Hello,

We sell radio-controlled tanks and spare parts online, and we need a micro continuous rotation servo of the 9 g class to turn turrets and small winches. It must turn endlessly both ways. The model drives it over two wires at 4.8 to 6 V and reverses the polarity for direction. We expect to sell 200,000 a year.

It drops into a 23.3 by 12.7 mm frame opening and is fixed through two 2.0 mm holes 27.8 mm apart. The output axis lies on their line, 5.5 mm from the middle. There is room for 36 mm along the frame, 18 mm below its face (the lead may go further) and 16 mm above. With its lead it may weigh 10 g. Our horns need a 20-tooth spline, 4.6 mm across, and a 2 mm tapping screw. The lead needs 120 mm free and a two-way PH plug at 2.0 mm pitch.

At 4.8 V we want 0.158 N m stalled, 85 to 115 rpm unloaded, and no more than 3.6 W at stall. It should turn 0.5 kg hung at 10 mm radius. The output must take 16 N sideways at its tip and a 50 N thumb push. It runs in short bursts, 30 hours in all, in dry, dusty places, beside a radio receiver that it must not disturb.

Our returns are mostly jammed turrets and torn leads. It should survive a five-second stall anywhere in the voltage range, a 5 N pull on the lead, and a 1 m drop in a padded envelope. We want to open returned units with hand tools and close them again.

The cost should stay under 1.20 dollars, ex works. The maker is a small-parts injection moulder. Its moulds open in a straight line, with no side slides, and assembly is by hand, with no adjusting or measuring.

**Design reasoning**

## What the frame opening leaves

A case of 22.8 by 12.2 mm clears the opening by 0.25 mm a side. With 1.0 mm walls the inside is 10.2 mm wide, so no gear wheel can be much over 10 mm across. That width governs the whole drive.

The load cases are:

- Running: 0.5 kg at 10 mm is 0.5 × 9.81 × 10 = 49 N mm, a third of the stall torque.
- Stall at 4.8 V: 0.158 N m, or 16 N on a 10 mm horn.
- Stall at 6 V: 0.158 × 6 / 4.8 = 0.197 N m.
- Thumb push: 50 N along the output axis.

## From 26,000 rpm to about 100

Short bursts and 30 hours of life allow a brushed motor. A flat can of 10 by 8 by 12 mm fits upright across the case. It gives 26,000 rpm unloaded and 0.92 mN m stalled at 4.8 V. At 90% efficiency a mesh, four spur meshes of 9:50, 11:49, 8:26 and 8:26 give:

- ratio: 261:1
- speed: 26,000 / 261.4 = 99 rpm
- stall torque: 0.92 × 261 × 0.9⁴ = 158 mN m

| Choice | Alternative | Why it loses |
|---|---|---|
| Four spur meshes | Three spur meshes | Shared equally, each needs 6.4:1, or 8:51 teeth. At 6 mm centres the last module falls from 0.35 to 12 / 59 = 0.20 mm, and the output bearing's 0.1 mm of play is half of that |
| Spur first stage | Worm first stage | At about 50% in the worm and 90% in two more meshes, the same ratio gives only 0.92 × 261 × 0.4 = 96 mN m |
| Gears alternating on two axles | One axle for each gear, in a row | The centres add up to 5.6 + 3 × 6.0 = 23.6 mm; the case is 20.8 mm long inside |
| Moulded gears | Cut brass gears | The three compound gears weigh about 0.4 g in plastic and 2.5 g in brass, which breaks the 10 g limit; each would also be cut singly, against the cost aim |
| Four screws | Welded or glued case | Returned units could not be opened and closed |

The gears are stacked so that face width grows with torque: 0.7, 1.3, 1.7 and 4.0 mm. Overlapping wheels are 0.35, 0.4 and 0.25 mm apart. The gear deck is sunk 0.8 mm below the upper seam to make height for them.

## Teeth that must survive a jam

At stall the last mesh carries 158 / 4.59 = 34 N tangentially, or 37 N along the line of action. With a form factor of about 0.35, the nominal root stress in the output wheel is 34 / (4.0 × 0.35 × 0.35) = 70 MPa. The peak in the root's round is estimated at 100 to 110 MPa, and at 6 V at up to 110 × 1.25 = 138 MPa. Damp PA6-GF30, good for about 110 MPa, would have almost no margin at 4.8 V and be overloaded by a quarter at 6 V, so this wheel is moulded in PPA-GF50, good for about 200 MPa damp. There is no clutch.

The pinions are shifted outward, which leaves the compound gears a rim of 0.35 to 0.53 mm round their bores. The four gears after the motor pinion are glass-filled and run greased in unlike pairs: the first and third are PBT-GF30, the second PA6-GF30 and the output PPA-GF50. Plain PA6 would fill the first gear's fine teeth more easily, but in a 6 V stall its pinion sees 5.2 / (1.3 × 0.2 × 0.48) = 42 MPa nominal, or about 60 at its roots, where damp PA6 yields at about 45 and PBT-GF30 is good for about 130. Only the motor pinion is plain PA6.

## Holding the output upright

Ball bearings would go against the cost aim, so all the bearings are plain. The output gear is moulded round a 1.2 mm steel stem, which turns in a bearing about 4 mm deep in the deck. Above the wheel, a 4.8 mm journal runs in the cover's tower. The two bearings are about 10.6 mm apart. With tooth load and horn load acting together, the journal sees (37 × 7.4 + 16 × 14.4) / 10.6 = 48 N, or 48 / (4.8 × 1.75) = 5.7 MPa, and a quarter more at 6 V.

The second gear spins on the same stem. The stem's tip runs on the floor of its bearing and takes the thumb push, and the second gear keeps 0.08 mm of float.

The first and third gears spin on a fixed 1.2 mm pin, pressed into the deck and held at the top by a socket in the cover. Taken as a beam on simple supports, it sees 37 × 6.7 × 2.8 / 9.5 = 73 N mm from the last mesh, or 430 MPa, and a quarter more at 6 V. Hardened steel yields at about 900 MPa.

## A case that sets the centres by itself

Assembly allows no adjusting, so the mouldings do the locating. The motor's 4.0 mm nose is pressed into a 3.98 mm hole in the deck, which fixes the first mesh. Six crush ribs hold the can, and two crush pips in the bottom cover press it against the deck. More crush ribs on the upper lips centre the gear cover and keep it on until the screws are in.

| Piece | Material | Process | What it asks of the shape |
|---|---|---|---|
| Gear cover, middle case, bottom cover | PA6 | injection moulding | 0.5° draft, straight pull; PA6 fills the 0.5 mm wall of the small lobe and serves as a bearing |
| Output gear | PPA-GF50 | injection moulding round its pin | gates on the hub's end, so weld lines miss the teeth |
| Third gear | PBT-GF30 | injection moulding | four gates in line with alternate pinion teeth |
| Second gear | PA6-GF30 | injection moulding | gates in 0.3 mm dimples |
| First gear | PBT-GF30 | injection moulding | gated on a face, never on a tooth |
| Motor pinion | PA6 | injection moulding | gated on a face, never on a tooth |
| Middle pin, output pin | 23MnB4 steel | cold heading, then knurling, hardening and grinding | plain axle on a knurled foot |

At 200,000 a year, steel moulds pay for every plastic piece. Core pins are lapped to size after the first shots, because bearing play eats into the contact ratios.

The motor, capacitor, four 1.2 × 18 mm thread-forming screws, plug housing and two crimp contacts are bought.

## A lead that gets pulled

Two 28 AWG wires run from the motor's tags, under the output axis and out through the base at the far end. About 150 mm is free. A comb in the middle case grips each 1.0 mm wire in a 0.7 mm slot, so a pull does not go straight to the solder. A rib in the bottom cover keeps the wires in the comb. A 100 nF capacitor across the tags quiets the brushes. At 6 V the stall current is 0.75 × 6 / 4.8 = 0.94 A; the wires bear 1.4 A.

## Assembly and opening

1. Press the pinion on the motor shaft until the shaft meets its floor. Crimp and latch the contacts, then solder the capacitor and wires to the tags.
2. Press the middle pin into the deck, then the motor from below. Push the wires into the comb.
3. Drop in the first, second and third gears. Grease them and fit the output with its stem.
4. Press on the gear cover, turn the unit over, lay on the bottom cover and drive the screws.
5. Run it both ways before packing.

Removing four cross-recess screws from below frees both covers; the gear cover is then pulled off its crush ribs.

## Check against the brief

| Target | Verdict |
|---|---|
| Opening, holes, output axis | Met: 22.8 × 12.2 mm; 2.0 mm holes at 27.8 mm; axis at 5.5 mm |
| 36 mm along, 18 below, 16 above | Met: 32.3, 15.8 and 13.8 mm |
| 10 g | Estimated at 9 g; to be weighed |
| Spline, horn screw, plug | Met |
| 120 mm of lead | Met: about 150 mm |
| Endless turning, two wires | Met: no stop, no board |
| 0.158 N m at 4.8 V | Calculated at 0.158 with no margin; to be tested. If it falls short, the ratio must rise, for which 85 rpm leaves room up to 26,000 / 85 = 306:1, less what drag and the motor's spread take |
| 85 to 115 rpm | Calculated at 99 rpm before the train's drag and the motor's spread, which may take 14% at most; to be measured |
| 3.6 W at stall | Calculated at 4.8 × 0.75 = 3.6 W with no margin; to be tested, and the motor's order must cap its stall current at 0.75 A at 4.8 V |
| 0.5 kg at 10 mm | Met by calculation: 49 of 158 N mm |
| 16 N sideways | To be tested: 5.7 MPa on the journal, and an estimated 470 MPa in the stem against a yield of 900, both at 4.8 V stall |
| 50 N push | To be tested: 50 / 0.785 mm² = 64 MPa on the bearing's floor is above the 45 MPa or so at which damp nylon yields when free to spread. Here the boss hems it in, and a flat tip sinks only at about three times that, 135 MPa; the 1.0 mm floor sees 50 / (π × 1.0 × 1.0) = 16 MPa in shear, against about 26. After the push the second gear must still have float |
| Five-second stall | To be tested. At 6 V the output wheel's root peak is up to 110 × 1.25 = 138 MPa, against about 200 for damp PPA-GF50, and the first gear's pinion sees about 60 MPa at its roots, against about 130 for PBT-GF30. The third gear's wheel is nearer that limit: 14.7 / (1.7 × 0.35 × 0.35) = 71 MPa nominal, or up to about 111 at its roots. The third gear's pinion, which bears the same force as the output wheel, and the second gear's teeth are still to be worked out; a gear that proves overloaded needs a stronger plastic. Trial shots must show that the fine teeth fill, and a 6 V stall and a 30-hour run that the train holds and the nylon motor pinion does not wear out. The winding's temperature after 6 × 0.94 × 5 = 28 J must be worked out too; if it is too high, the motor must change |
| 30 hours, dust, radio noise | To be tested; the lips hinder dust, but there are no seals and the lead's notch is open. If dust gets in, the notch must be closed round the wires |
| 5 N pull, 1 m drop | To be tested; the comb's hold on the wires is not yet worked out, and below 5 N its slots must be narrower |
| Opens and closes with hand tools | Opening met: four screws. Closing again to be tested, since the crush ribs grip less and the screws reuse their threads |
| No side slides, no adjusting | Met |
| 1.20 dollars | Not costed; moulded gears, plain bearings and a brushed motor serve it, but prices for parts, moulding and assembly must be gathered before release |

One more weak spot remains. Contact ratios are 1.22 to 1.41 in the last three meshes at nominal centres, but bearing play and damp nylon can bring them to about 1 or below. The drive may then run less smoothly under load. This stays open: the ratios at the widest play must be worked out, and if any is below 1, the bearings need closer bands or the teeth more height.

design.py (build123d, millimetres) builds the pieces and their assembly, and ends with product, the parts list, where each made piece names the folder of its shop programs. Its other words: bodies: what moves as one, the first standing still; joins: how the copies of a body hold; joints: a tree, each at 0 in the pose drawn; couples: gears, screws, belts and cables; cables: drawn only; order: each copy with the way it comes from, and how far; show: about six seconds of the product at work; stands: false if it is held, hung or bolted down; mounted: what a wall, door or bench holds; part_of: the larger machine; yearly: how many are made in a year; spec: the ratings, loads, sizes and flows of such a product; drives: what moves each axis; tools: tool points with their payload; tolerances: datums, sizes and fits that matter, by piece.

FILE: design.py
"""Micro servo of the 9 g class, endless rotation, two-wire version: a DC motor and four spur meshes in a three-part case."""
import math
from collections import namedtuple

from build123d import *


# Servo frame: z along the output shaft from the base, x along the case from its middle toward the motor.
ON = (Align.CENTER, Align.CENTER, Align.MIN)
UNDER = (Align.CENTER, Align.CENTER, Align.MAX)

# Case
CASE_L = 22.8
CASE_W = 12.2  # fits the class's frame opening of 23.3 x 12.7
CORNER_R = 0.6
EDGE_R = 0.2
SEAM_BREAK = 0.1
INSIDE_R = 0.4  # upright inside corners
FLOOR_R = 0.25  # where walls meet a floor or ceiling
WALL = 1.0
BASE_T = 0.8
DRAFT = 0.5
LOWER_SEAM = 4.3
UPPER_SEAM = 15.8
DECK_Z = 15.0  # the gear deck lies below the seam, which leaves height for wide teeth
SHOULDER = 22.7
TOWER_TOP = 26.7
TOWER_D = 11.6
LOBE_D = 5.2  # the least that leaves a wall round the last pinion
LEAD_IN = 0.15  # at the mouths of small holes
BORE_LEAD_IN = 0.1  # at the mouths of bearings and pilots

# Crush ribs hold the motor and the gear cover without play
CRUSH = 0.04  # how far each stands into what it holds
CRUSH_R = 0.3
CRUSH_TIP_R = 0.1  # at the end of its lead-in

# Mounting tabs, to the 9 g servo pattern: two 2.0 holes 27.8 apart
TAB_SPAN = 32.3
TAB_T = 2.5
TAB_R = 1.2
TAB_HOLES = 27.8
TAB_HOLE_D = 2.0
TAB_SLOT = 1.1
TAB_POCKET = (2.6, 2.9, 1.4)  # cored from below, each side of the hole
TAB_POCKET_GRID = (27.4, 7.0)

# Case screws, thread-forming, from below
SCREW_D = 1.2
SCREW_L = 18
SCREW_PITCH = 0.3
SCREW_HEAD_D = 2.0
SCREW_HEAD_H = 0.7
SCREW_THREAD_L = 5  # at the tip
SCREW_CROSS = (1.2, 0.28, 0.55)  # recess PH000: across, wing, depth
SCREW_INSET = 1.3
SCREW_CLEAR = 1.35
SCREW_PILOT = 0.95
SCREW_BOSS_R = 1.2
RECESS_R = 1.2
RECESS_DEEP = 0.8
SCREWS = [(i * (CASE_L / 2 - SCREW_INSET), j * (CASE_W / 2 - SCREW_INSET)) for i, j in ((-1, -1), (1, 1), (-1, 1), (1, -1))]

# Lips that locate the three mouldings, and the way out for the lead
LIP_PLAY = 0.06  # a side
LIP_TAPER = 6
LIP_SIDE_L = 16
LIP_END_L = 5.6
DECK_LIP_H = 0.8
DECK_LIP_W = 0.6
DECK_LIP_GAP = 7.6  # in the side lips, for the first gear's wheel
LIP_RIB_X = 7.2  # crush ribs on the side lips
LIP_RIB_Y = 2.2  # and on the end lips
LAP_INSET = 0.5  # of the half lap at the lower seam
LAP_W = 0.4
LAP_H = 0.5
WIRE_D = 1.0
NOTCH_W = 2.7
NOTCH_L = 1.5
TONGUE_H = 1.3
GRIP_X = -7.3  # the comb that grips the lead
GRIP_Z = 3.3
GRIP_L = 1.0  # along the wires
GRIP_SLOT = 0.7  # one for each wire, which it squeezes by 30 %
GRIP_PITCH = 1.5
GRIP_MOUTH = 1.1
GRIP_FLARE = 25  # a side
COMB_W = 4.2
COMB_TIP_Z = 2.0
KEEPER_X = GRIP_X + GRIP_L + 0.3  # the rib of the bottom cover that keeps the wires in the comb

# Gear train, 20 degree involute. Each pinion is shifted out, which leaves the compound gears a rim of three quarters of
# the tooth depth round their axles; its wheel is shifted to suit the centres. Shifts and addenda are in modules.
# Contact ratios are 1.29, 1.41, 1.24 and 1.22 at the drawn centres; the bearings' play lowers them, so their sizes are held close.
Mesh = namedtuple("Mesh", "module pinion wheel centres shift pinion_addendum wheel_addendum face")
AXLE_CENTRES = 6.0
MESH_1 = Mesh(0.19, 9, 50, 5.6, 0.55, 0.85, 1.0, 0.7)  # motor pinion to first gear
MESH_2 = Mesh(0.2, 11, 49, AXLE_CENTRES, 0.7, 0.85, 1.15, 1.3)  # first to second gear
MESH_3 = Mesh(0.35, 8, 26, AXLE_CENTRES, 0.45, 0.9, 0.95, 1.7)  # second to third gear
MESH_4 = Mesh(0.35, 8, 26, AXLE_CENTRES, 0.4, 0.9, 0.9, 4.0)  # third gear to output
PRESSURE_ANGLE = 20
TIP_CLEARANCE = 0.2  # modules
PINION_ROOT_ROUND = 0.25  # modules from the root to where its round runs into the flank
WHEEL_ROOT_ROUND = 0.55  # likewise: a full round, which leaves no corner at the tooth's foot
BACKLASH = 0.1  # modules, shared by the two gears
RATIO = math.prod(m.wheel / m.pinion for m in (MESH_1, MESH_2, MESH_3, MESH_4))  # 261 : 1

OUTPUT_FROM_END = 5.9
OUTPUT_X = OUTPUT_FROM_END - CASE_L / 2
MIDDLE_X = OUTPUT_X + AXLE_CENTRES
MOTOR_X = MIDDLE_X + MESH_1.centres

WHEEL_GAPS = (0.35, 0.4, 0.25)  # between wheels that overlap, each more than their floats and tilts take up
FILM = 0.02  # of grease under each gear and under the output pin
END_FLOAT = 0.1  # above each stack
SECOND_FLOAT = 0.08  # above the second gear, so that the output's thrust never rests on it
GEAR_1_Z = 15.9
GEAR_2_Z = GEAR_1_Z + MESH_1.face + WHEEL_GAPS[0]
GEAR_3_Z = GEAR_2_Z + MESH_2.face + WHEEL_GAPS[1]
OUTPUT_Z = GEAR_3_Z + MESH_3.face + WHEEL_GAPS[2]
THRUST_H = 0.1  # shoulder on the output wheel
STACK_TOP = OUTPUT_Z + MESH_4.face + THRUST_H
THRUST_Z = STACK_TOP + END_FLOAT
RIM_W = 1.4  # under the tooth roots
GATES = 3  # in a ring, on the first and second wheels and on the output's hub
THIRD_GATES = MESH_4.pinion // 2  # in line with every other tooth of the pinion, so that the weld lines miss its roots
GATE_CIRCLE_R = 3.3
GATE_DIMPLE = (1.0, 0.3)  # across and deep: it sinks the gate's pip where a wheel runs over another
WHEEL_ROOM_D = 10.35  # round the second and third gears
TOWER_ROOM_D = 10.1  # round the output wheel
LOBE_ROOM_D = 4.2  # round the third gear's pinion

# Axles and plain bearings. The middle pin stands still; the output pin is the output's stem and turns in the deck.
# The moulds' core pins are lapped to size after the first shots.
RUN_PLAY = 0.05  # of the bores on the ground pins, on the diameter
JOURNAL_PLAY = 0.1  # of the output in the tower, on the diameter
BORE_BAND = [-0.03, 0.035]  # on the stem's bearing, the pin's socket, and the bores of the second and third gears
PRESS_BAND = [-0.07, 0]  # on the deck's holes that grip the middle pin and the motor's nose
JOURNAL_BAND = [-0.04, 0.04]  # on the journal and on the tower's bore
PIN_D = 1.2
PIN_FOOT_D = 1.3  # the mean of the knurl, whose ridges are not drawn
PIN_CHAMFER = 0.1
PRESS = 0.01  # of the middle pin's foot in the deck, besides the knurl's bite
BOSS_D = 3.0  # round each pin
RIB_T = 0.8  # under the deck
MIDDLE_PIN_L = 12.9
MIDDLE_FOOT_L = 2.6
MIDDLE_PIN_Z = 13.15
MIDDLE_SEAT = GEAR_1_Z - FILM
SOCKET_PLAY = 0.02  # round the middle pin's tip, on the diameter
SOCKET_BOSS_D = 2.8
PIN_END_ROOM = 0.2  # beyond the middle pin's tip, so that a long pin stays off the socket's thin roof
OUTPUT_PIN_L = 11
OUTPUT_FOOT_L = 3.2
OUTPUT_PIN_TOP = 24.3
OUTPUT_HOLE_Z = OUTPUT_PIN_TOP - OUTPUT_PIN_L - FILM  # the pin's tip runs on this floor, which takes the output's thrust
PILOT_D = 3.1  # recess under the second gear: it centres the gear on the boss until the output pin is in
PILOT_DEEP = 0.3
OUTPUT_SEAT = GEAR_2_Z + PILOT_DEEP - FILM
BOSS_FLAT = 1.0  # from the output's axis: the first gear's tips pass it
BOSS_FLAT_Z = 15.6
OUTPUT_HUB_D = 3.3  # the output is gated on its end
HUB_COLLAR_D = 2.0  # stops the second gear; round it the hub's end is sunk for the gates' pips
OUTPUT_WEB_T = 1.2
JOURNAL_D = 4.8
THRUST_D = 6.0

# Output spline, to the 9 g servo horn: 20 teeth, 4.6 across, for a 2 mm tapping screw
SPLINE_TOP = 29.6
SPLINE_D = 4.6
SPLINE_ROOT_D = 4.3
SPLINE_TEETH = 20
SPLINE_CHAMFER = 0.25
HORN_PILOT_D = 1.7
HORN_PILOT_DEEP = 4.5
HORN_ARM = 10  # the radius at which servos are rated

# Motor, flat can of the M10 size
MOTOR_D = 10
MOTOR_FLATS = 8
MOTOR_L = 12
MOTOR_CAP = 1.5
MOTOR_CAN_T = 0.15  # the end cap stands back by this
MOTOR_EDGE_R = 0.4  # leads it into its pocket
MOTOR_HOLES = (3.0, 0.9, 0.5)  # four in the front: circle's radius, diameter, depth
MOTOR_NOSE_D = 4.0
MOTOR_NOSE_H = 0.8
MOTOR_TAIL_H = 0.5
MOTOR_SHAFT_D = 1.0
MOTOR_SHAFT_L = 3.0
MOTOR_SHAFT_ROOM = 0.1  # behind the shaft's rear end
MOTOR_PLAY = 0.15  # in its pocket, between the crush ribs
NOSE_PRESS = 0.02  # in the deck's hole, which sets the first mesh
MOTOR_TAG = (1.2, 0.2, 1.0)
MOTOR_TAG_Y = 3.3
MOTOR_Z = DECK_Z - WALL
MOTOR_REAR = MOTOR_Z - MOTOR_L
POCKET_RIB_L = 8.5  # six crush ribs: two on each flat, one on each round
POCKET_RIB_RAMP = 1.5
POCKET_RIB_PITCH = 4.0  # on the flats
MOTOR_RIB = (2.4, 0.8)  # two of them stand behind the end cap
MOTOR_RIB_PITCH = 6.8
MOTOR_PIP_H = 0.3  # a crush pip on each presses the motor to the deck, and gives way to a longer can
MOTOR_PIP_PITCH = 6.0
PARTITION_T = 0.7  # holds the motor's inner flat
MOTOR_RPM = 26000  # unloaded, at 4.8 V
MOTOR_STALL = 0.00092  # N m, at 4.8 V
MOTOR_KNURL_D = 1.04  # the mean of the shaft's knurl, whose ridges stand 1.1 across and key the pinion's hub
MOTOR_KNURL_L = 0.6  # within the hub: the teeth stand on the plain shaft, unstrained
PINION_BORE_L = 2.05  # the shaft's end stops on the bore's floor
PINION_BORE_BAND = 0.03  # each way, so that the knurl always bites
PINION_CAP = 0.5
PINION_HUB_D = 2.8
PINION_HUB_H = 0.7
PINION_Z = MOTOR_Z + MOTOR_SHAFT_L - PINION_BORE_L

# Suppression capacitor across the motor's tags, of the usual radial size 4.0 x 3.5 x 2.5
CAP_BODY = (3.5, 4.0, 2.5)
CAP_LEAD_D = 0.5
CAP_LEAD_PITCH = 2.5
CAP_REACH = 6.0  # from the motor's axis to the body
CAP_CRANK = 0.6  # of the leads, which lifts the body off the floor
CAP_Z = MOTOR_REAR - 0.4
SOLDER_Z = MOTOR_REAR - 0.6

# Plug, to JST PH: two ways at 2.0 pitch, 5.8 x 4.5 x 6.85
PLUG_PITCH = 2.0
PLUG_L = 6.85
PLUG_W = 4.6
PLUG_T = 3.6
PLUG_FLANGE = (5.8, 3.8, 0.9)
PLUG_KEY = (1.0, 0.7, 5.4)
PLUG_WINDOW = (1.4, 4.2, 0.55)  # from and to along the plug, and its depth
PLUG_EDGE_R = 0.3
PLUG_PLAY = 0.06  # round each contact
LANCE = (0.8, 0.25, 0.32)  # its width, the slit round it, and its barb
PLUG_NOSE = 0.6
CONTACT = (1.4, 1.7, 2.0)  # its spring box
CONTACT_L = 5.7
HEADER_PIN = 0.5

SERVO = Plane((0, 0, CASE_W / 2), x_dir=(0, -1, 0), z_dir=(-1, 0, 0)).location
PLUG_AT = (-14.5, 21.2)
PLUG_HEADING = 57
PLUG_ROLL = 15
PLUG_Z = (PLUG_EDGE_R + (PLUG_FLANGE[0] / 2 - PLUG_EDGE_R) * math.cos(math.radians(PLUG_ROLL))
          + (PLUG_FLANGE[1] - PLUG_T / 2 - PLUG_EDGE_R) * math.sin(math.radians(PLUG_ROLL)))
PLUG = Pos(*PLUG_AT, PLUG_Z) * Rot(0, 0, PLUG_HEADING) * Rot(-PLUG_ROLL, 0, 0) * Plane((0, 0, 0), x_dir=(0, 0, 1), z_dir=(1, 0, 0)).location

# The free lead: x, y, z of the pair's middle, its twist (0: red on top) and the distance between the wires
LEAD = [(2.3, 9.9, 6.0, 0, 1), (3.9, 7.5, 5.7, 0, 1), (5.3, 3.4, 5.2, 0, 1), (7.6, -2.2, 4.3, 0, 1), (11.4, -7.7, 3.2, 0, 1),
        (17.7, -12.2, 2.0, 0, 1), (24.9, -15.6, 1.3, 0, 1), (32.2, -17.3, 1.1, 0, 1), (38.7, -16.5, 1.1, 0, 1), (44.0, -13.2, 1.1, 0, 1),
        (48.0, -7.4, 1.1, 0, 1), (50.0, -0.1, 1.1, 0, 1), (49.4, 6.9, 1.1, 0, 1), (46.6, 13.5, 1.1, 0, 1), (40.4, 20.2, 1.1, 0, 1),
        (35.1, 25.5, 1.1, 0, 1), (29.8, 30.0, 1.1, 0, 1), (24.4, 32.6, 1.2, 0, 1), (18.9, 34.0, 1.3, 5, 1), (13.3, 33.7, 1.6, 45, 1),
        (7.8, 33.6, 1.9, 110, 1), (2.2, 33.5, 2.3, 180, 1), (-3.2, 32.6, 2.7, 255, 1.2), (-5.9, 31.3, 2.9, 295, 1.7),
        (-7.9, 29.6, 3.1, 352, 1.8), (-9.3, 28.3, 3.1, 380, 1.9)]
# Each wire inside the case, from its tag to the notch, in the servo frame
WIRE_RUN = [(MOTOR_X, 3.9, SOLDER_Z), (2.6, 3.9, SOLDER_Z), (-1.2, 3.5, 2.3), (-3.9, 2.1, 3.1), (KEEPER_X, 1.0, GRIP_Z),
            (GRIP_X, GRIP_PITCH / 2, GRIP_Z), (-8.6, 0.7, 3.05), (-10.1, 0.6, 1.9), (-10.8, 0.5, -0.1)]


def polar(radius, angle):
    return radius * math.cos(angle), radius * math.sin(angle)


def wheel_shift(mesh):
    return mesh.centres / mesh.module - (mesh.pinion + mesh.wheel) / 2 - mesh.shift


def root_radius(mesh):
    return mesh.module * (mesh.wheel / 2 + wheel_shift(mesh) - mesh.pinion_addendum - TIP_CLEARANCE)


def teeth(module, count, shift, addendum, mate_addendum, root_round, first, z):
    """An involute outline with round roots at height z, with a tooth at `first` degrees."""
    alpha = math.radians(PRESSURE_ANGLE)
    base = module * count / 2 * math.cos(alpha)
    root = module * (count / 2 + shift - mate_addendum - TIP_CLEARANCE)
    tip = module * (count / 2 + shift + addendum)
    half = (math.pi / 2 + 2 * shift * math.tan(alpha) - BACKLASH / 2) / count + math.tan(alpha) - alpha
    start, end = (math.sqrt(max(r / base, 1) ** 2 - 1) for r in (root + root_round * module, tip))
    rolls = [start + (end - start) * f for f in (0, 0.4, 0.62, 0.82, 1)]
    flank = [(base * math.hypot(1, t), half - t + math.atan(t)) for t in rolls]
    (foot_r, foot), step = flank[0], 2 * math.pi / count
    with BuildSketch(Plane.XY.offset(z)) as outline:
        with BuildLine():
            for k in range(count):
                mid = math.radians(first) + k * step
                rise, fall = ([polar(r, mid + side * a) for r, a in flank] for side in (-1, 1))
                Spline(*rise)
                ThreePointArc(rise[-1], polar(tip, mid), fall[-1])
                Spline(*fall)
                ThreePointArc(fall[0], polar(root, mid + step / 2), polar(foot_r, mid + step - foot))
        make_face()
    return outline.sketch


def pinion_teeth(mesh, toward, z=0):
    """A tooth points toward the mating wheel."""
    return teeth(mesh.module, mesh.pinion, mesh.shift, mesh.pinion_addendum, mesh.wheel_addendum, PINION_ROOT_ROUND, toward, z)


def wheel_teeth(mesh, toward, z=0):
    """A gap points toward the mating pinion."""
    return teeth(mesh.module, mesh.wheel, wheel_shift(mesh), mesh.wheel_addendum, mesh.pinion_addendum, WHEEL_ROOT_ROUND,
                 toward + 180 / mesh.wheel, z)


def mouth(d, lead_in=LEAD_IN):
    """The cone that opens a hole of diameter d in the face z = 0, the hole lying below."""
    with BuildPart() as cone:
        Cone(d / 2 - lead_in, d / 2 + lead_in, 2 * lead_in, align=UNDER)
    return cone.part


def crush_rib(length, ramp):
    """A round rib that stands on z = 0 and ends in a lead-in."""
    with BuildPart() as rib:
        Cylinder(CRUSH_R, length - ramp, align=ON)
        with Locations((0, 0, length - ramp)):
            Cone(CRUSH_R, CRUSH_TIP_R, ramp, align=ON)
    return rib.part


def drafted(sketch, height, angle=DRAFT, end_r=0):
    """The sketch raised by height, or sunk if that is negative, its walls leaning in and its far edges rounded by end_r."""
    way, solids = Vector(0, 0, math.copysign(1, height)), []
    for face in sketch.faces():
        with BuildPart() as prism:
            extrude(face, amount=abs(height), dir=way)
            draft([wall for wall in prism.faces() if abs(wall.normal_at().Z) < 0.5], Plane(face.center(), z_dir=way), angle)
            if end_r:
                fillet(prism.edges().group_by(Axis((0, 0, 0), way))[-1], end_r)
        solids.append(prism.solid())
    return solids


def softened(sketch):
    """The outline of a room, with its corners rounded."""
    return Face(sketch.face().outer_wire().offset_2d(-INSIDE_R).offset_2d(INSIDE_R))


def ring(inner_d, outer_d, z):
    with BuildSketch(Plane.XY.offset(z)) as annulus:
        Circle(outer_d / 2)
        Circle(inner_d / 2, mode=Mode.SUBTRACT)
    return annulus.sketch


def corners(radius, z=0):
    """The four corner blocks, rounded about the screws."""
    with BuildSketch(Plane.XY.offset(z)) as blocks:
        with Locations(*[(x + math.copysign(SCREW_INSET, x), y + math.copysign(SCREW_INSET, y)) for x, y in SCREWS]):
            RectangleRounded(2 * (SCREW_INSET + radius), 2 * (SCREW_INSET + radius), radius)
    return blocks.sketch


def room(z=0):
    """The inside of the case, less the screw bosses."""
    with BuildSketch(Plane.XY.offset(z)) as inside:
        Rectangle(CASE_L - 2 * WALL, CASE_W - 2 * WALL)
        add(corners(SCREW_BOSS_R), mode=Mode.SUBTRACT)
    return inside.sketch


def can(grow=0, z=0, x=0):
    """The motor's section: round, with two flats."""
    with BuildSketch(Plane.XY.offset(z)) as section:
        with Locations((x, 0)):
            Circle(MOTOR_D / 2 + grow)
            Rectangle(MOTOR_FLATS + 2 * grow, 2 * MOTOR_D, mode=Mode.INTERSECT)
    return section.sketch


def lips(inset, width, z=0, longer=0, gap=0):
    """Strips along the four walls, their outer edge `inset` from the case's outline; those at the sides may have a gap."""
    with BuildSketch(Plane.XY.offset(z)) as strips:
        with GridLocations(0, CASE_W - 2 * inset - width, 1, 2):
            Rectangle(LIP_SIDE_L + longer, width)
        with GridLocations(CASE_L - 2 * inset - width, 0, 2, 1):
            Rectangle(width, LIP_END_L + longer)
        if gap:
            Rectangle(gap - longer, CASE_W, mode=Mode.SUBTRACT)
    return strips.sketch


def lobes(large_d, small_d, z):
    with BuildSketch(Plane.XY.offset(z)) as plan:
        with Locations((OUTPUT_X, 0)):
            Circle(large_d / 2)
        with Locations((MIDDLE_X, 0)):
            Circle(small_d / 2)
    return plan.sketch


def notch():
    """The lead's way out through the bottom cover, open at the end face."""
    with BuildSketch(Plane.XY.offset(LOWER_SEAM)) as plan:
        with Locations((-CASE_L / 2, 0)):
            RectangleRounded(2 * NOTCH_L, NOTCH_W, INSIDE_R)
    return drafted(plan.sketch, -LOWER_SEAM)


def make_gear_cover():
    """Origin: the middle of its face on the upper seam."""
    shoulder, top, thrust = SHOULDER - UPPER_SEAM, TOWER_TOP - UPPER_SEAM, THRUST_Z - UPPER_SEAM
    with BuildPart() as cover:
        with BuildSketch():
            RectangleRounded(CASE_L, CASE_W, CORNER_R)
        extrude(amount=shoulder, taper=DRAFT)
        fillet(cover.edges().group_by(Axis.Z)[-1], EDGE_R)
        with BuildSketch():
            RectangleRounded(TAB_SPAN, CASE_W, TAB_R)
        extrude(amount=TAB_T, taper=DRAFT)
        add(drafted(lobes(TOWER_D, LOBE_D, shoulder - WALL / 2), top - shoulder + WALL / 2))
        fillet(cover.edges().group_by(Axis.Z)[-1], EDGE_R)
        # Gear room, and the tower's room for the last mesh
        with BuildSketch(mode=Mode.PRIVATE) as gear_room:
            add(room())
            with Locations((OUTPUT_X, 0), (MIDDLE_X, 0)):
                Circle(WHEEL_ROOM_D / 2)
        add(drafted(softened(gear_room.sketch), shoulder - WALL, end_r=FLOOR_R), mode=Mode.SUBTRACT)
        add(drafted(softened(lobes(TOWER_ROOM_D, LOBE_ROOM_D, shoulder - 1.5 * WALL)), top - shoulder + WALL / 2, end_r=FLOOR_R), mode=Mode.SUBTRACT)
        # Two collars hang from the tower's roof and take the thrust of the stacks
        with BuildSketch(Plane.XY.offset(top - WALL), mode=Mode.PRIVATE) as collars:
            with Locations((OUTPUT_X, 0)):
                Circle(THRUST_D / 2)
            with Locations((MIDDLE_X, 0)):
                Circle(SOCKET_BOSS_D / 2)
        add(drafted(collars.sketch, thrust - top + WALL, 2 * DRAFT))
        roof = cover.edges().filter_by_position(Axis.Z, top - WALL - FILM, top - WALL + FILM)
        fillet([edge for edge in roof if edge.is_closed], FLOOR_R)
        # Output bearing and socket for the middle pin
        with Locations((OUTPUT_X, 0, thrust)):
            Cylinder((JOURNAL_D + JOURNAL_PLAY) / 2, top, align=ON, mode=Mode.SUBTRACT)
            add(mouth(JOURNAL_D + JOURNAL_PLAY), rotation=(180, 0, 0), mode=Mode.SUBTRACT)
        with Locations((MIDDLE_X, 0, thrust)):
            Cylinder((PIN_D + SOCKET_PLAY) / 2, MIDDLE_PIN_Z + MIDDLE_PIN_L + PIN_END_ROOM - THRUST_Z, align=ON, mode=Mode.SUBTRACT)
            add(mouth(PIN_D + SOCKET_PLAY, BORE_LEAD_IN), rotation=(180, 0, 0), mode=Mode.SUBTRACT)
        # Pilot holes for the case screws
        with Locations(*SCREWS):
            Cylinder(SCREW_PILOT / 2, shoulder - WALL, align=ON, mode=Mode.SUBTRACT)
            add(mouth(SCREW_PILOT), rotation=(180, 0, 0), mode=Mode.SUBTRACT)
        # Slotted mounting holes, and the pockets that core the tabs out
        with BuildSketch():
            with PolarLocations(TAB_HOLES / 2, 2):
                Circle(TAB_HOLE_D / 2)
                Rectangle(TAB_SPAN - TAB_HOLES, TAB_SLOT, align=(Align.MIN, Align.CENTER))
        extrude(amount=TAB_T, mode=Mode.SUBTRACT)
        with BuildSketch(mode=Mode.PRIVATE) as pockets:
            with GridLocations(*TAB_POCKET_GRID, 2, 2):
                RectangleRounded(*TAB_POCKET[:2], CORNER_R)
        add(drafted(pockets.sketch, TAB_POCKET[2], 2 * DRAFT, FLOOR_R), mode=Mode.SUBTRACT)
    return cover.part


def make_middle_case():
    """Origin: the middle of its face on the lower seam."""
    seam, deck = UPPER_SEAM - LOWER_SEAM, DECK_Z - LOWER_SEAM
    ceiling = deck - WALL
    pocket = MOTOR_PLAY / 2 + ceiling * math.tan(math.radians(DRAFT))
    stand_off = CRUSH_R - CRUSH
    with BuildPart() as case:
        with BuildSketch():
            RectangleRounded(CASE_L, CASE_W, CORNER_R)
        extrude(amount=seam, taper=DRAFT)
        # The deck is sunk inside the rim, which stays wide under the lips
        with BuildSketch(Plane.XY.offset(seam), mode=Mode.PRIVATE) as well:
            add(room())
            add(lips(0, WALL + DECK_LIP_W + 1.5 * LIP_PLAY, longer=2 * LIP_PLAY, gap=DECK_LIP_GAP), mode=Mode.SUBTRACT)
        add(drafted(well.sketch, deck - seam, 2 * DRAFT), mode=Mode.SUBTRACT)
        # Motor pocket, and the room for the lead behind the partition
        add(drafted(can(pocket, x=MOTOR_X), ceiling), mode=Mode.SUBTRACT)
        with BuildSketch(mode=Mode.PRIVATE) as lead_room:
            add(room())
            with Locations((MOTOR_X, 0)):
                Rectangle(CASE_L, CASE_W, align=(Align.MIN, Align.CENTER), mode=Mode.SUBTRACT)
            add(Face(can(pocket, x=MOTOR_X).face().outer_wire().offset_2d(PARTITION_T)), mode=Mode.SUBTRACT)
        add(drafted(softened(lead_room.sketch), ceiling, end_r=FLOOR_R), mode=Mode.SUBTRACT)
        with Locations((MOTOR_X, 0, ceiling)):
            Cylinder((MOTOR_NOSE_D - NOSE_PRESS) / 2, WALL, align=ON, mode=Mode.SUBTRACT)
            add(mouth(MOTOR_NOSE_D - NOSE_PRESS, BORE_LEAD_IN), rotation=(180, 0, 0), mode=Mode.SUBTRACT)
            with GridLocations(MOTOR_FLATS + 2 * stand_off, POCKET_RIB_PITCH, 2, 2):
                add(crush_rib(POCKET_RIB_L, POCKET_RIB_RAMP), rotation=(180, 0, 0))
            with GridLocations(0, MOTOR_D + 2 * stand_off, 1, 2):
                add(crush_rib(POCKET_RIB_L, POCKET_RIB_RAMP), rotation=(180, 0, 0))
        # Ribs tie the output pin's boss to the side walls and the partition
        with BuildSketch(Plane.XY.offset(ceiling + WALL / 2), mode=Mode.PRIVATE) as ribs:
            with Locations((OUTPUT_X, 0)):
                Rectangle(RIB_T, CASE_W - WALL)
                Rectangle(MOTOR_X - OUTPUT_X - (MOTOR_FLATS + PARTITION_T) / 2, RIB_T, align=(Align.MIN, Align.CENTER))
        add(drafted(ribs.sketch, OUTPUT_HOLE_Z - DECK_Z))
        # The comb that grips the lead, and the rib that ties it and the boss to the end wall
        with BuildSketch(Plane.XY.offset(COMB_TIP_Z - LOWER_SEAM), mode=Mode.PRIVATE) as comb:
            with Locations((GRIP_X, 0)):
                Rectangle(GRIP_L, COMB_W)
        add(drafted(comb.sketch, DECK_Z - WALL / 2 - COMB_TIP_Z, -DRAFT))
        with BuildSketch(Plane.YZ.offset(GRIP_X)):
            with Locations((0, COMB_TIP_Z - LOWER_SEAM)):
                with GridLocations(GRIP_PITCH, 0, 2, 1):
                    SlotOverall(2 * (GRIP_Z + WIRE_D / 2 - COMB_TIP_Z), GRIP_SLOT, rotation=90)
                    Trapezoid(GRIP_MOUTH, GRIP_MOUTH / 2, 90 - GRIP_FLARE, align=(Align.CENTER, Align.MIN))
        extrude(amount=GRIP_L, both=True, mode=Mode.SUBTRACT)
        with BuildSketch(Plane.XY.offset(ceiling + WALL / 2), mode=Mode.PRIVATE) as tie:
            with Locations((GRIP_X, 0)):
                Rectangle(GRIP_X + (CASE_L - WALL) / 2, RIB_T, align=(Align.MAX, Align.CENTER))
        add(drafted(tie.sketch, -ceiling - WALL / 2))
        # Bosses above and below the deck: the middle pin's seat and the output pin's bearing; the gears stand on them
        for x, hole_d, seat, floor in ((MIDDLE_X, PIN_FOOT_D - PRESS, MIDDLE_SEAT, MIDDLE_PIN_Z),
                                       (OUTPUT_X, PIN_D + RUN_PLAY, OUTPUT_SEAT, OUTPUT_HOLE_Z)):
            with BuildSketch(Plane.XY.offset(ceiling + WALL / 2), mode=Mode.PRIVATE) as boss:
                with Locations((x, 0)):
                    Circle(BOSS_D / 2)
            add(drafted(boss.sketch, seat - DECK_Z + WALL / 2))
            add(drafted(boss.sketch, floor - DECK_Z - WALL / 2, 2 * DRAFT))
            with Locations((x, 0, seat - LOWER_SEAM)):
                Cylinder(hole_d / 2, seat - floor, align=UNDER, mode=Mode.SUBTRACT)
                add(mouth(hole_d, BORE_LEAD_IN), mode=Mode.SUBTRACT)
        roots = [edge for edge in case.edges().filter_by(GeomType.CIRCLE).filter_by_position(Axis.Z, deck - FILM, deck + FILM)
                 if edge.is_closed and edge.arc_center.X < MOTOR_X - WALL]
        fillet(roots, FLOOR_R)
        # A flat on the output's boss lets the first gear's wheel pass
        with BuildSketch(Plane.XY.offset(BOSS_FLAT_Z - LOWER_SEAM), mode=Mode.PRIVATE) as flat:
            with Locations((OUTPUT_X + BOSS_FLAT, 0)):
                Rectangle(BOSS_D / 2, BOSS_D, align=(Align.MIN, Align.CENTER))
        add(drafted(flat.sketch, OUTPUT_SEAT - BOSS_FLAT_Z, -DRAFT), mode=Mode.SUBTRACT)
        # Lips into the gear cover, with the crush ribs that centre it and keep it on
        add(drafted(lips(WALL + LIP_PLAY, DECK_LIP_W, seam, gap=DECK_LIP_GAP), DECK_LIP_H, LIP_TAPER))
        with Locations((0, 0, seam)):
            for pitch in ((2 * LIP_RIB_X, CASE_W - 2 * (WALL + stand_off)), (CASE_L - 2 * (WALL + stand_off), 2 * LIP_RIB_Y)):
                with GridLocations(*pitch, 2, 2):
                    add(crush_rib(DECK_LIP_H, DECK_LIP_H / 2))
        # Lips into the bottom cover, and the tongue that closes the lead's notch
        add(drafted(lips(LAP_INSET, LAP_W), -LAP_H, 2 * DRAFT))
        with BuildSketch(mode=Mode.PRIVATE) as tongue:
            with Locations(((WALL - CASE_L) / 2, 0)):
                Rectangle(WALL, NOTCH_W - 2 * LIP_PLAY)
        add(drafted(tongue.sketch, -TONGUE_H, 2 * DRAFT))
        # Screw holes, drafted from both ends
        with BuildSketch(Plane.XY.offset(seam / 2), mode=Mode.PRIVATE) as waists:
            with Locations(*SCREWS):
                Circle(SCREW_CLEAR / 2)
        for way in (1, -1):
            add(drafted(waists.sketch, way * seam / 2, -1.1 * DRAFT), mode=Mode.SUBTRACT)
    return case.part


def make_bottom_cover():
    """Origin: the middle of the base."""
    with BuildPart() as cover:
        with BuildSketch(Plane.XY.offset(LOWER_SEAM)):
            RectangleRounded(CASE_L, CASE_W, CORNER_R)
        extrude(amount=LOWER_SEAM, dir=(0, 0, -1), taper=DRAFT)
        fillet(cover.edges().group_by(Axis.Z)[0], EDGE_R)
        chamfer(cover.edges().group_by(Axis.Z)[-1], SEAM_BREAK)
        # The room steps in over the screw recesses
        add(drafted(softened(room(LOWER_SEAM)), BASE_T - LOWER_SEAM, end_r=FLOOR_R), mode=Mode.SUBTRACT)
        with BuildSketch(Plane.XY.offset(BASE_T), mode=Mode.PRIVATE) as pads:
            Rectangle(CASE_L - WALL, CASE_W - WALL)
            add(corners(RECESS_R + BASE_T), mode=Mode.INTERSECT)
        add(drafted(pads.sketch, RECESS_DEEP, 2 * DRAFT))
        add(drafted(lips(LAP_INSET - LIP_PLAY, WALL, LOWER_SEAM, longer=2 * LIP_PLAY), -LAP_H - LIP_PLAY, 2 * DRAFT), mode=Mode.SUBTRACT)
        # Two ribs with crush pips press on the motor's end cap
        with BuildSketch(Plane.XY.offset(BASE_T), mode=Mode.PRIVATE) as ribs:
            with Locations((MOTOR_X, 0)):
                with GridLocations(MOTOR_RIB_PITCH, 0, 2, 1):
                    Rectangle(*MOTOR_RIB)
        add(drafted(ribs.sketch, MOTOR_REAR - MOTOR_PIP_H - BASE_T, 2 * DRAFT))
        with Locations((MOTOR_X, 0, MOTOR_REAR - MOTOR_PIP_H)):
            with GridLocations(MOTOR_PIP_PITCH, 0, 2, 1):
                Cone(CRUSH_R, CRUSH_TIP_R, MOTOR_PIP_H + CRUSH, align=ON)
        # This rib lies under the wires beside the comb, and keeps them in their slots
        with BuildSketch(Plane.XY.offset(BASE_T / 2), mode=Mode.PRIVATE) as keeper:
            with Locations((KEEPER_X, 0)):
                Rectangle(RIB_T, CASE_W - WALL)
        add(drafted(keeper.sketch, GRIP_Z - WIRE_D / 2 - BASE_T / 2, end_r=FLOOR_R))
        # Screw holes with their head recesses, and the lead's notch
        add(drafted(corners(RECESS_R), RECESS_DEEP, 2 * DRAFT), mode=Mode.SUBTRACT)
        with Locations(*SCREWS):
            Cylinder(SCREW_CLEAR / 2, LOWER_SEAM, align=ON, mode=Mode.SUBTRACT)
        add(notch(), mode=Mode.SUBTRACT)
    return cover.part


def compound_gear(driven, wheel_toward, driving, pinion_toward, height):
    """A wheel with a pinion on top that spins on a pin. Origin: the wheel's underside."""
    with BuildPart() as gear:
        extrude(wheel_teeth(driven, wheel_toward), amount=driven.face, dir=(0, 0, 1))
        extrude(pinion_teeth(driving, pinion_toward, driven.face), amount=height - driven.face, dir=(0, 0, 1))
        Cylinder((PIN_D + RUN_PLAY) / 2, height, align=ON, mode=Mode.SUBTRACT)
    return gear.part


def gate_dimples(count):
    across, deep = GATE_DIMPLE
    with BuildPart() as dimples:
        with PolarLocations(GATE_CIRCLE_R, count):
            Cone(across / 2, across / 2 - deep / 3, deep, align=ON)
    return dimples.part


def make_first_gear():
    """Its gates face the sunken deck, and need no dimples."""
    with BuildPart() as gear:
        add(compound_gear(MESH_1, 0, MESH_2, 180, GEAR_3_Z - FILM - GEAR_1_Z))
        add(mouth(PIN_D + RUN_PLAY, BORE_LEAD_IN), rotation=(180, 0, 0), mode=Mode.SUBTRACT)
    return gear.part


def make_second_gear():
    """The output pin enters it from above."""
    height = OUTPUT_Z - SECOND_FLOAT - GEAR_2_Z
    with BuildPart() as gear:
        add(compound_gear(MESH_2, 0, MESH_3, 0, height))
        Cylinder(PILOT_D / 2, PILOT_DEEP, align=ON, mode=Mode.SUBTRACT)
        add(mouth(PILOT_D, BORE_LEAD_IN), rotation=(180, 0, 0), mode=Mode.SUBTRACT)
        add(gate_dimples(GATES), mode=Mode.SUBTRACT)
        with Locations((0, 0, height)):
            add(mouth(PIN_D + RUN_PLAY, BORE_LEAD_IN), mode=Mode.SUBTRACT)
    return gear.part


def make_third_gear():
    with BuildPart() as gear:
        add(compound_gear(MESH_3, 180, MESH_4, 180, STACK_TOP - GEAR_3_Z))
        add(gate_dimples(THIRD_GATES), mode=Mode.SUBTRACT)
        add(mouth(PIN_D + RUN_PLAY, BORE_LEAD_IN), rotation=(180, 0, 0), mode=Mode.SUBTRACT)
    return gear.part


def make_output_gear():
    """Wheel, thrust shoulder, journal and spline in one, moulded on the output pin; it has no stop lug. Origin: the wheel's underside."""
    journal, top = TOWER_TOP - OUTPUT_Z, SPLINE_TOP - OUTPUT_Z
    step = 2 * math.pi / SPLINE_TEETH
    pitch_r = (SPLINE_D + SPLINE_ROOT_D) / 4
    with BuildPart() as gear:
        with BuildSketch(Plane.XY.offset(journal)):
            with BuildLine():  # round serrations
                for k in range(SPLINE_TEETH):
                    for at, d in ((k * step, SPLINE_D), ((k + 0.5) * step, SPLINE_ROOT_D)):
                        ThreePointArc(polar(pitch_r, at - step / 4), polar(d / 2, at), polar(pitch_r, at + step / 4))
            make_face()
        extrude(amount=top - journal, dir=(0, 0, 1))
        with BuildSketch(Plane.XZ):  # lead-in for the horn
            Polygon((SPLINE_D / 2 - SPLINE_CHAMFER, top), (SPLINE_D / 2 + SPLINE_CHAMFER, top - 2 * SPLINE_CHAMFER), (SPLINE_D / 2 + SPLINE_CHAMFER, top), align=None)
        revolve(axis=Axis.Z, mode=Mode.SUBTRACT)
        extrude(wheel_teeth(MESH_4, 0), amount=MESH_4.face, dir=(0, 0, 1))
        Cylinder(THRUST_D / 2, STACK_TOP - OUTPUT_Z, align=ON)
        Cylinder(JOURNAL_D / 2, journal, align=ON)
        coring = ring(OUTPUT_HUB_D, 2 * (root_radius(MESH_4) - RIM_W), 0)
        add(drafted(coring, MESH_4.face - OUTPUT_WEB_T, 2 * DRAFT, FLOOR_R), mode=Mode.SUBTRACT)
        add(drafted(ring(HUB_COLLAR_D, JOURNAL_D, 0), GATE_DIMPLE[1], 2 * DRAFT), mode=Mode.SUBTRACT)
        with Locations((0, 0, OUTPUT_PIN_TOP - OUTPUT_Z)):
            add(make_output_pin(), rotation=(180, 0, 0), mode=Mode.SUBTRACT)
        with Locations((0, 0, top)):
            Cylinder(HORN_PILOT_D / 2, HORN_PILOT_DEEP, align=UNDER, mode=Mode.SUBTRACT)
            add(mouth(HORN_PILOT_D, 2 * LEAD_IN), mode=Mode.SUBTRACT)
    return gear.part


def make_motor_pinion():
    """Closed at the top, and pressed on until the shaft meets the floor; only the hub grips. Origin: the hub's underside."""
    with BuildPart() as pinion:
        Cylinder(PINION_HUB_D / 2, PINION_HUB_H, align=ON)
        extrude(pinion_teeth(MESH_1, 180, PINION_HUB_H), amount=PINION_BORE_L + PINION_CAP - PINION_HUB_H, dir=(0, 0, 1))
        Cylinder(MOTOR_SHAFT_D / 2, PINION_BORE_L, align=ON, mode=Mode.SUBTRACT)
        add(mouth(MOTOR_SHAFT_D, BORE_LEAD_IN), rotation=(180, 0, 0), mode=Mode.SUBTRACT)
    return pinion.part


def pin(length, foot):
    """A ground axle on a knurled foot. Origin: the foot's end."""
    with BuildPart() as axle:
        Cylinder(PIN_D / 2, length, align=ON)
        Cylinder(PIN_FOOT_D / 2, foot, align=ON)
        rims = axle.edges().filter_by(GeomType.CIRCLE).sort_by(Axis.Z)
        chamfer([rims[0], rims[-1]], PIN_CHAMFER)
    return axle.part


def make_output_pin():
    """Stem of the output and axle of the second gear; the output gear is moulded round its foot."""
    return pin(OUTPUT_PIN_L, OUTPUT_FOOT_L)


def make_middle_pin():
    """Axle of the first and third gears; its foot is pressed to the floor of its hole."""
    return pin(MIDDLE_PIN_L, MIDDLE_FOOT_L)


def make_case_screw():
    """Pan head with a cross recess."""
    across, thick, deep = SCREW_CROSS
    with BuildPart() as screw:
        Cylinder(SCREW_HEAD_D / 2, SCREW_HEAD_H, align=ON)
        fillet(screw.edges().group_by(Axis.Z)[-1], SCREW_HEAD_H / 2)
        Cylinder(SCREW_D / 2, SCREW_L, align=UNDER)
        chamfer(screw.edges().group_by(Axis.Z)[0], SCREW_PITCH)
        with BuildSketch(Plane.XZ) as wing:
            Polygon((-across / 2, SCREW_HEAD_H), (-thick, SCREW_HEAD_H - deep), (thick, SCREW_HEAD_H - deep), (across / 2, SCREW_HEAD_H), align=None)
        for turn in (0, 90):
            extrude(wing.sketch.rotate(Axis.Z, turn), amount=thick / 2, both=True, mode=Mode.SUBTRACT)
    return screw.part


def make_motor():
    """Origin: the middle of the can's front."""
    with BuildPart() as motor:
        extrude(can(), amount=MOTOR_CAP - MOTOR_L)
        fillet(motor.edges().group_by(Axis.Z)[-1], MOTOR_EDGE_R)
        extrude(can(-MOTOR_CAN_T, MOTOR_CAP - MOTOR_L), amount=-MOTOR_CAP)  # end cap
        Cylinder(MOTOR_NOSE_D / 2, MOTOR_NOSE_H, align=ON)
        chamfer(motor.edges().group_by(Axis.Z)[-1], BORE_LEAD_IN)
        with Locations((0, 0, -MOTOR_L)):
            Cylinder(MOTOR_NOSE_D / 2, MOTOR_TAIL_H, align=UNDER)  # rear bearing
            with GridLocations(0, 2 * MOTOR_TAG_Y, 1, 2):
                Box(*MOTOR_TAG, align=UNDER)
        with PolarLocations(MOTOR_HOLES[0], 4, start_angle=45):
            Cylinder(MOTOR_HOLES[1] / 2, MOTOR_HOLES[2], align=UNDER, mode=Mode.SUBTRACT)
        with Locations((0, 0, MOTOR_NOSE_H)):
            Cylinder(MOTOR_SHAFT_D / 2 + 0.02, MOTOR_NOSE_H + MOTOR_L, align=UNDER, mode=Mode.SUBTRACT)
    return motor.part


def make_motor_shaft():
    with BuildPart() as shaft:
        with Locations((0, 0, MOTOR_SHAFT_L)):
            Cylinder(MOTOR_SHAFT_D / 2, MOTOR_SHAFT_L + MOTOR_L - MOTOR_SHAFT_ROOM, align=UNDER)
        with Locations((0, 0, MOTOR_SHAFT_L - PINION_BORE_L)):
            Cylinder(MOTOR_KNURL_D / 2, MOTOR_KNURL_L, align=ON)
        chamfer(shaft.edges().group_by(Axis.Z)[-1], 0.1)
    return shaft.part


def make_capacitor():
    """Its leads are spread to lie on the inner faces of the motor's tags. Origin: on the motor's axis."""
    wide = MOTOR_TAG_Y - MOTOR_TAG[1] / 2 - CAP_LEAD_D / 2
    with BuildPart() as capacitor:
        with Locations((-CAP_REACH - CAP_BODY[0] / 2, 0, CAP_CRANK)):
            Box(*CAP_BODY)
        fillet(capacitor.edges(), 0.8)
        for side in (1, -1):
            near, far = side * CAP_LEAD_PITCH / 2, side * wide
            with BuildLine() as lead:
                FilletPolyline((-CAP_REACH - 1, near, CAP_CRANK), (-CAP_REACH + 0.4, near, CAP_CRANK), (-CAP_REACH + 1.8, far, 0),
                               (MOTOR_TAG[0] / 2, far, 0), radius=0.6)
            with BuildSketch(Plane(lead.line @ 0, z_dir=lead.line % 0)):
                Circle(CAP_LEAD_D / 2)
            sweep(path=lead.line)
    return capacitor.part


def make_plug_housing():
    """Origin: the middle of the mating face; the wires leave along +z, the lances face +y."""
    width, thick, box = CONTACT
    start, end, deep = PLUG_WINDOW
    lance, slit, barb = LANCE
    catch, roof = PLUG_NOSE + box + PLUG_PLAY, (thick + PLUG_PLAY) / 2
    with BuildPart() as plug:
        with BuildSketch():
            RectangleRounded(PLUG_W, PLUG_T, PLUG_EDGE_R)
        extrude(amount=PLUG_L)
        fillet(plug.edges().group_by(Axis.Z)[0], EDGE_R)
        with BuildSketch(Plane.YZ):  # polarising key, with its lead-in
            Polygon((-PLUG_T / 2, EDGE_R), (-PLUG_T / 2, PLUG_KEY[2]), (-PLUG_T / 2 - PLUG_KEY[1], PLUG_KEY[2]), (-PLUG_T / 2 - PLUG_KEY[1], start), align=None)
        extrude(amount=PLUG_KEY[0] / 2, both=True)
        with BuildSketch(Plane.XY.offset(PLUG_L)):
            with Locations((0, (PLUG_FLANGE[1] - PLUG_T) / 2)):
                RectangleRounded(*PLUG_FLANGE[:2], PLUG_EDGE_R)
        extrude(amount=-PLUG_FLANGE[2])
        with Locations((0, PLUG_T / 2, start)):  # the lances lie in this window
            Box(2 * PLUG_W, 2 * deep, end - start, align=ON, mode=Mode.SUBTRACT)
        with GridLocations(PLUG_PITCH, 0, 2, 1):
            Box(HEADER_PIN + slit, HEADER_PIN + slit, PLUG_NOSE, align=ON, mode=Mode.SUBTRACT)
            with Locations((0, 0, PLUG_NOSE)):
                Box(width + PLUG_PLAY, 2 * roof, PLUG_L, align=ON, mode=Mode.SUBTRACT)
            with Locations((0, PLUG_T / 2, catch - slit)):
                Box(lance + 2 * slit, PLUG_T, end - catch + slit, align=ON, mode=Mode.SUBTRACT)
        for x in (-PLUG_PITCH / 2, PLUG_PITCH / 2):  # the barb of each lance drops in behind the contact's box
            with BuildSketch(Plane.YZ.offset(x)):
                Polygon((thick / 2 - barb, catch), (PLUG_T / 2 - deep, catch), (PLUG_T / 2 - deep, end), (roof, end), align=None)
            extrude(amount=lance / 2, both=True)
    return plug.part


def make_plug_contact():
    """A spring box for the header's square pin, a floor, and the barrel that is crimped on the wire."""
    width, thick, box = CONTACT
    with BuildPart() as contact:
        Box(width, thick, box, align=ON)
        Box(HEADER_PIN, HEADER_PIN, box, align=ON, mode=Mode.SUBTRACT)
        with Locations((0, 0.15 - thick / 2)):
            Box(width - 0.4, 0.3, CONTACT_L, align=ON)
        with Locations((0, 0, CONTACT_L)):
            Cylinder(WIRE_D / 2 + 0.15, box, align=UNDER)
            Cylinder(WIRE_D / 2, box - 0.5, align=UNDER, mode=Mode.SUBTRACT)
    return contact.part


def placed(frame, *point):
    return (frame * Pos(*point)).position

def wire(side):
    """The way of one wire from its motor tag to its contact: 1 is the red one, -1 the brown."""
    points = [placed(SERVO, x, side * y, z) for x, y, z in WIRE_RUN]
    for k, (x, y, z, twist, apart) in enumerate(LEAD):
        along = Vector(LEAD[min(k + 1, len(LEAD) - 1)][:2]) - Vector(LEAD[max(k - 1, 0)][:2])
        right, turn = along.normalized().cross(Vector(0, 0, 1)), math.radians(twist)
        points.append(Vector(x, y, z) + (Vector(0, 0, math.cos(turn)) + right * math.sin(turn)) * (side * apart / 2))
    points += [placed(PLUG, side * PLUG_PITCH / 2, 0, z) for z in (PLUG_L + 0.3, PLUG_NOSE + CONTACT_L - 1.5)]
    legs = [(b - a).normalized() for a, b in zip(points, points[1:])]
    ways = [legs[0], *((a + b).normalized() for a, b in zip(legs, legs[1:-1])), legs[-1], legs[-1]]
    return [["case", [round(v, 2) for v in p], [round(v, 3) for v in w]] for p, w in zip(points, ways)]


if __name__ == "__main__":
    screw, contact = make_case_screw(), make_plug_contact()
    assembly = Compound(children=[
        SERVO * Pos(0, 0, LOWER_SEAM) * make_middle_case(),  # Middle case-1
        SERVO * Pos(0, 0, UPPER_SEAM) * make_gear_cover(),  # Gear cover-1
        SERVO * make_bottom_cover(),  # Bottom cover-1
        SERVO * Pos(MIDDLE_X, 0, MIDDLE_PIN_Z) * make_middle_pin(),  # Middle pin-1
        SERVO * Pos(OUTPUT_X, 0, OUTPUT_PIN_TOP) * Rot(180, 0, 0) * make_output_pin(),  # Output pin-1
        SERVO * Pos(MOTOR_X, 0, MOTOR_Z) * make_motor(),  # Motor-1
        SERVO * Pos(MOTOR_X, 0, MOTOR_Z) * make_motor_shaft(),  # Motor shaft-1
        SERVO * Pos(MOTOR_X, 0, PINION_Z) * make_motor_pinion(),  # Motor pinion-1
        SERVO * Pos(MOTOR_X, 0, CAP_Z) * make_capacitor(),  # Capacitor-1
        SERVO * Pos(MIDDLE_X, 0, GEAR_1_Z) * make_first_gear(),  # First gear-1
        SERVO * Pos(OUTPUT_X, 0, GEAR_2_Z) * make_second_gear(),  # Second gear-1
        SERVO * Pos(MIDDLE_X, 0, GEAR_3_Z) * make_third_gear(),  # Third gear-1
        SERVO * Pos(OUTPUT_X, 0, OUTPUT_Z) * make_output_gear(),  # Output gear-1
        *[SERVO * Pos(x, y, RECESS_DEEP) * Rot(180, 0, 0) * screw for x, y in SCREWS],  # Case screw
        PLUG * make_plug_housing(),  # Plug housing-1
        *[PLUG * Pos(side * PLUG_PITCH / 2, 0, PLUG_NOSE) * contact for side in (1, -1)],  # Plug contact
    ])

UP, DOWN = [-1, 0, 0], [1, 0, 0]  # along the output shaft, toward the spline and toward the base
SPLINE_TIP = list(placed(SERVO, OUTPUT_X, 0, SPLINE_TOP))
WIRE_SIDE = list(placed(PLUG, 0, 0, 1) - placed(PLUG, 0, 0, 0))
MOTOR = "brushed DC motor M10, flat can 10 x 8 x 12, knurled shaft 1 mm, 4.8 to 6 V, 26000 rpm, 0.92 mN m and 0.75 A stalled"
STALL_TORQUE = round(MOTOR_STALL * RATIO * 0.9 ** 4, 3)  # N m, at 90 % a mesh


def hinge(name, x, z):
    return {"name": name, "type": "hinge", "on": "case", "moves": name, "at": list(placed(SERVO, x, 0, z)), "axis": UP}


def held(x, d, z, band):
    """A round face of diameter d about x, in its piece's coordinates, and the band that it is held to."""
    return {"at": [x, d / 2, z], "size": band}


DECK_MIDDLE = DECK_Z - WALL / 2 - LOWER_SEAM
TOWER_ROOF = TOWER_TOP - WALL

product = {
    "name": "Micro continuous rotation servo, 9 g, two-wire",
    "yearly": 200000,
    "part_of": "radio-controlled model",
    "pieces": {
        # The case is nylon: it is the output's bearing, bears the grease, and fills the thin walls of the small lobe and the screw holes.
        "Gear cover": {"folder": "gear_cover", "material": "PA6", "finish": "#2b2b2e plastic"},
        "Middle case": {"folder": "middle_case", "material": "PA6", "finish": "#2b2b2e plastic"},
        "Bottom cover": {"folder": "bottom_cover", "material": "PA6", "finish": "#2b2b2e plastic"},
        # The four gears after the motor pinion are glass-filled, and mesh as greased pairs of unlike plastics.
        # A stall at 6 V sets the plastics of the output and first gears.
        "Output gear": {"folder": "output_gear", "material": "PPA-GF50", "finish": "#c4a24e plastic"},
        "Third gear": {"folder": "third_gear", "material": "PBT-GF30", "finish": "#efece0 plastic"},
        "Second gear": {"folder": "second_gear", "material": "PA6-GF30", "finish": "#e4d9b4 plastic"},
        "First gear": {"folder": "first_gear", "material": "PBT-GF30", "finish": "#efece0 plastic"},
        # The motor pinion is greased nylon, which fills its fine teeth.
        "Motor pinion": {"folder": "motor_pinion", "material": "PA6", "finish": "#efece0 plastic"},
        "Output pin": {"folder": "output_pin", "material": "bolt steel 23MnB4", "finish": "blackened steel"},
        "Middle pin": {"folder": "middle_pin", "material": "bolt steel 23MnB4", "finish": "blackened steel"},
        "Motor": {"bought": MOTOR, "material": "steel", "finish": "zinc steel", "grams": 3.2},
        "Motor shaft": {"bought": MOTOR, "material": "steel", "finish": "steel", "grams": 0.1},
        "Capacitor": {"bought": "ceramic capacitor 100 nF 50 V, radial leads", "material": "ceramic", "finish": "#d9a03a plastic", "grams": 0.08},
        "Case screw": {"bought": "thread-forming screw for plastics 1.2 x 18, pan head, cross recess PH000, black zinc plated", "material": "steel", "finish": "blackened steel", "grams": 0.16,
                       "threads": [{"male": True, "d": SCREW_D, "pitch": -SCREW_PITCH, "from": [0, 0, SCREW_THREAD_L - SCREW_L], "to": [0, 0, -SCREW_L]}]},
        "Plug housing": {"bought": "plug housing JST PHR-2, 2-pin, 2.0 pitch, 100 V 2 A", "material": "PA6", "finish": "#e4e4e2 plastic", "grams": 0.07},
        "Plug contact": {"bought": "crimp contact JST SPH-002T, tinned, 2 A", "material": "phosphor bronze", "finish": "tin", "grams": 0.03},
    },
    "tolerances": {
        "Motor pinion": {"features": [{"at": [MOTOR_SHAFT_D / 2, 0, PINION_HUB_H / 2], "size": [-PINION_BORE_BAND, PINION_BORE_BAND]}]},
        "Middle case": {"features": [held(OUTPUT_X, PIN_D + RUN_PLAY, DECK_MIDDLE, BORE_BAND),
                                     held(MIDDLE_X, PIN_FOOT_D - PRESS, DECK_MIDDLE, PRESS_BAND),
                                     held(MOTOR_X, MOTOR_NOSE_D - NOSE_PRESS, DECK_MIDDLE, PRESS_BAND)]},
        "Gear cover": {"features": [held(OUTPUT_X, JOURNAL_D + JOURNAL_PLAY, TOWER_ROOF - UPPER_SEAM, JOURNAL_BAND),
                                    held(MIDDLE_X, PIN_D + SOCKET_PLAY, TOWER_ROOF - UPPER_SEAM, BORE_BAND)]},
        "Output gear": {"features": [held(0, JOURNAL_D, TOWER_ROOF - OUTPUT_Z, JOURNAL_BAND)]},
        "Third gear": {"features": [held(0, PIN_D + RUN_PLAY, MESH_3.face, BORE_BAND)]},
        "Second gear": {"features": [held(0, PIN_D + RUN_PLAY, MESH_2.face, BORE_BAND)]},
        "Middle pin": {"general": "ISO 2768-fK"},  # 0.1 each way on its length
    },
    "bodies": {
        "case": ["Middle case-1"],
        "output": ["Output gear-1", "Output pin-1"],
        "third gear": ["Third gear-1"],
        "second gear": ["Second gear-1"],
        "first gear": ["First gear-1"],
        "rotor": ["Motor shaft-1", "Motor pinion-1"],
    },
    "joins": [
        ["Middle pin-1", "Middle case-1", "press"],
        ["Output gear-1", "Output pin-1", "overmould"],
        ["Motor-1", "Middle case-1", "press"],  # by its nose and between the crush ribs
        ["Gear cover-1", "Middle case-1", "press"],  # on the lips' crush ribs, which keep it on until the screws are in
        ["Motor pinion-1", "Motor shaft-1", "press"],
        ["Capacitor-1", "Motor-1", "solder"],  # to its tags, as are the wires
        ["Plug contact-1", "Plug housing-1", "snap"],
        ["Plug contact-2", "Plug housing-1", "snap"],
    ],
    "joints": [
        hinge("output", OUTPUT_X, TOWER_TOP),
        hinge("third gear", MIDDLE_X, GEAR_3_Z),
        hinge("second gear", OUTPUT_X, GEAR_2_Z),
        hinge("first gear", MIDDLE_X, GEAR_1_Z),
        hinge("rotor", MOTOR_X, MOTOR_Z),
    ],
    # The rotor drives the train; the meshes are listed from the output back to it
    "couples": [
        {"follows": "third gear", "drive": "output", "ratio": -MESH_4.wheel / MESH_4.pinion, "between": ["Third gear-1", "Output gear-1"]},
        {"follows": "second gear", "drive": "third gear", "ratio": -MESH_3.wheel / MESH_3.pinion, "between": ["Second gear-1", "Third gear-1"]},
        {"follows": "first gear", "drive": "second gear", "ratio": -MESH_2.wheel / MESH_2.pinion, "between": ["First gear-1", "Second gear-1"]},
        {"follows": "rotor", "drive": "first gear", "ratio": -MESH_1.wheel / MESH_1.pinion, "between": ["Motor pinion-1", "First gear-1"]},
    ],
    # Rated is the running load, a third of the stall torque; the speed is the unloaded one.
    "drives": [{"joint": "output", "by": ["Motor-1", "Motor shaft-1"], "rated": round(STALL_TORQUE / 3, 3), "peak": STALL_TORQUE,
                "speed": round(6 * MOTOR_RPM / RATIO), "brake": False}],
    "tools": [{"on": "Output gear-1", "at": list(placed(SERVO, OUTPUT_X - HORN_ARM, 0, SPLINE_TOP)), "payload_kg": 0.5}],
    # One rail: 4.8 to 6 V DC from the host's H-bridge, 60 mA unloaded, 0.75 A stalled; contacts bear 2 A, the 28 AWG wires 1.4 A.
    # Motor: contact 1, red wire, upper tag; lower tag, brown wire, contact 2. The 100 nF capacitor lies across the tags.
    # The host reverses the polarity, limits the current and stops the drive; there is no board, brake, encoder or stop button.
    "cables": [
        {"d": WIRE_D, "finish": "#c43c2a plastic", "through": wire(1)},
        {"d": WIRE_D, "finish": "#5e3d3a plastic", "through": wire(-1)},
    ],
    "order": [
        {"put": ["Middle case-1"]},
        {"put": ["Middle pin-1"], "from": UP, "travel": 8},
        {"group": "plug", "steps": [  # each contact is crimped on its wire first
            {"put": ["Plug housing-1"]},
            {"put": ["Plug contact-1", "Plug contact-2"], "from": WIRE_SIDE, "travel": 8},
        ]},
        {"group": "motor", "steps": [
            {"put": ["Motor-1", "Motor shaft-1"]},
            {"put": ["Motor pinion-1"], "from": UP, "travel": 5},
            {"put": ["Capacitor-1"], "from": DOWN, "travel": 5},
            {"put": ["@plug"], "from": DOWN, "travel": 5},  # its wires are soldered to the tags
        ]},
        {"put": ["@motor"], "from": DOWN, "travel": 20},  # pressed home; then each wire is pushed into its slot of the comb
        {"put": ["First gear-1"], "from": UP, "travel": 12},
        {"put": ["Second gear-1"], "from": UP, "travel": 12},  # its recess sits on the boss
        {"put": ["Third gear-1"], "from": UP, "travel": 12},
        {"group": "output", "steps": [  # it comes from the mould as one
            {"put": ["Output pin-1"]},
            {"put": ["Output gear-1"], "from": UP, "travel": 6},
        ]},
        {"put": ["@output"], "from": UP, "travel": 15},
        {"put": ["Gear cover-1"], "from": UP, "travel": 18},  # after greasing the teeth
        {"put": ["Bottom cover-1"], "from": DOWN, "travel": 8},  # base up; its notch passes over the lead, which the comb holds
        {"put": [f"Case screw-{k + 1}" for k in range(len(SCREWS))], "from": DOWN, "travel": 22},
    ],
    "show": [
        {"move": {"output": 720}, "seconds": 2.5, "steady": True},
        {"move": {"output": -360}, "seconds": 2.5, "steady": True},
        {"move": {"output": 0}, "seconds": 1.5},
    ],
    # In use, two screws of the host hold the gear cover by its tabs.
    "stands": False,
    "mounted": ["Gear cover-1"],
    "spec": {"size": [None, None, CASE_W], "grams": 9, "volts": 4.8, "watts": 3.6,
             "loads": [{"joint": "output", "newton_metres": STALL_TORQUE},
                       # The stall force on a horn, and a thumb that pushes the horn on
                       {"on": "Output gear-1", "newtons": round(1000 * STALL_TORQUE / HORN_ARM), "way": [0, 0, -1], "at": SPLINE_TIP},
                       {"on": "Output gear-1", "newtons": 50, "way": DOWN, "at": SPLINE_TIP}]},
}
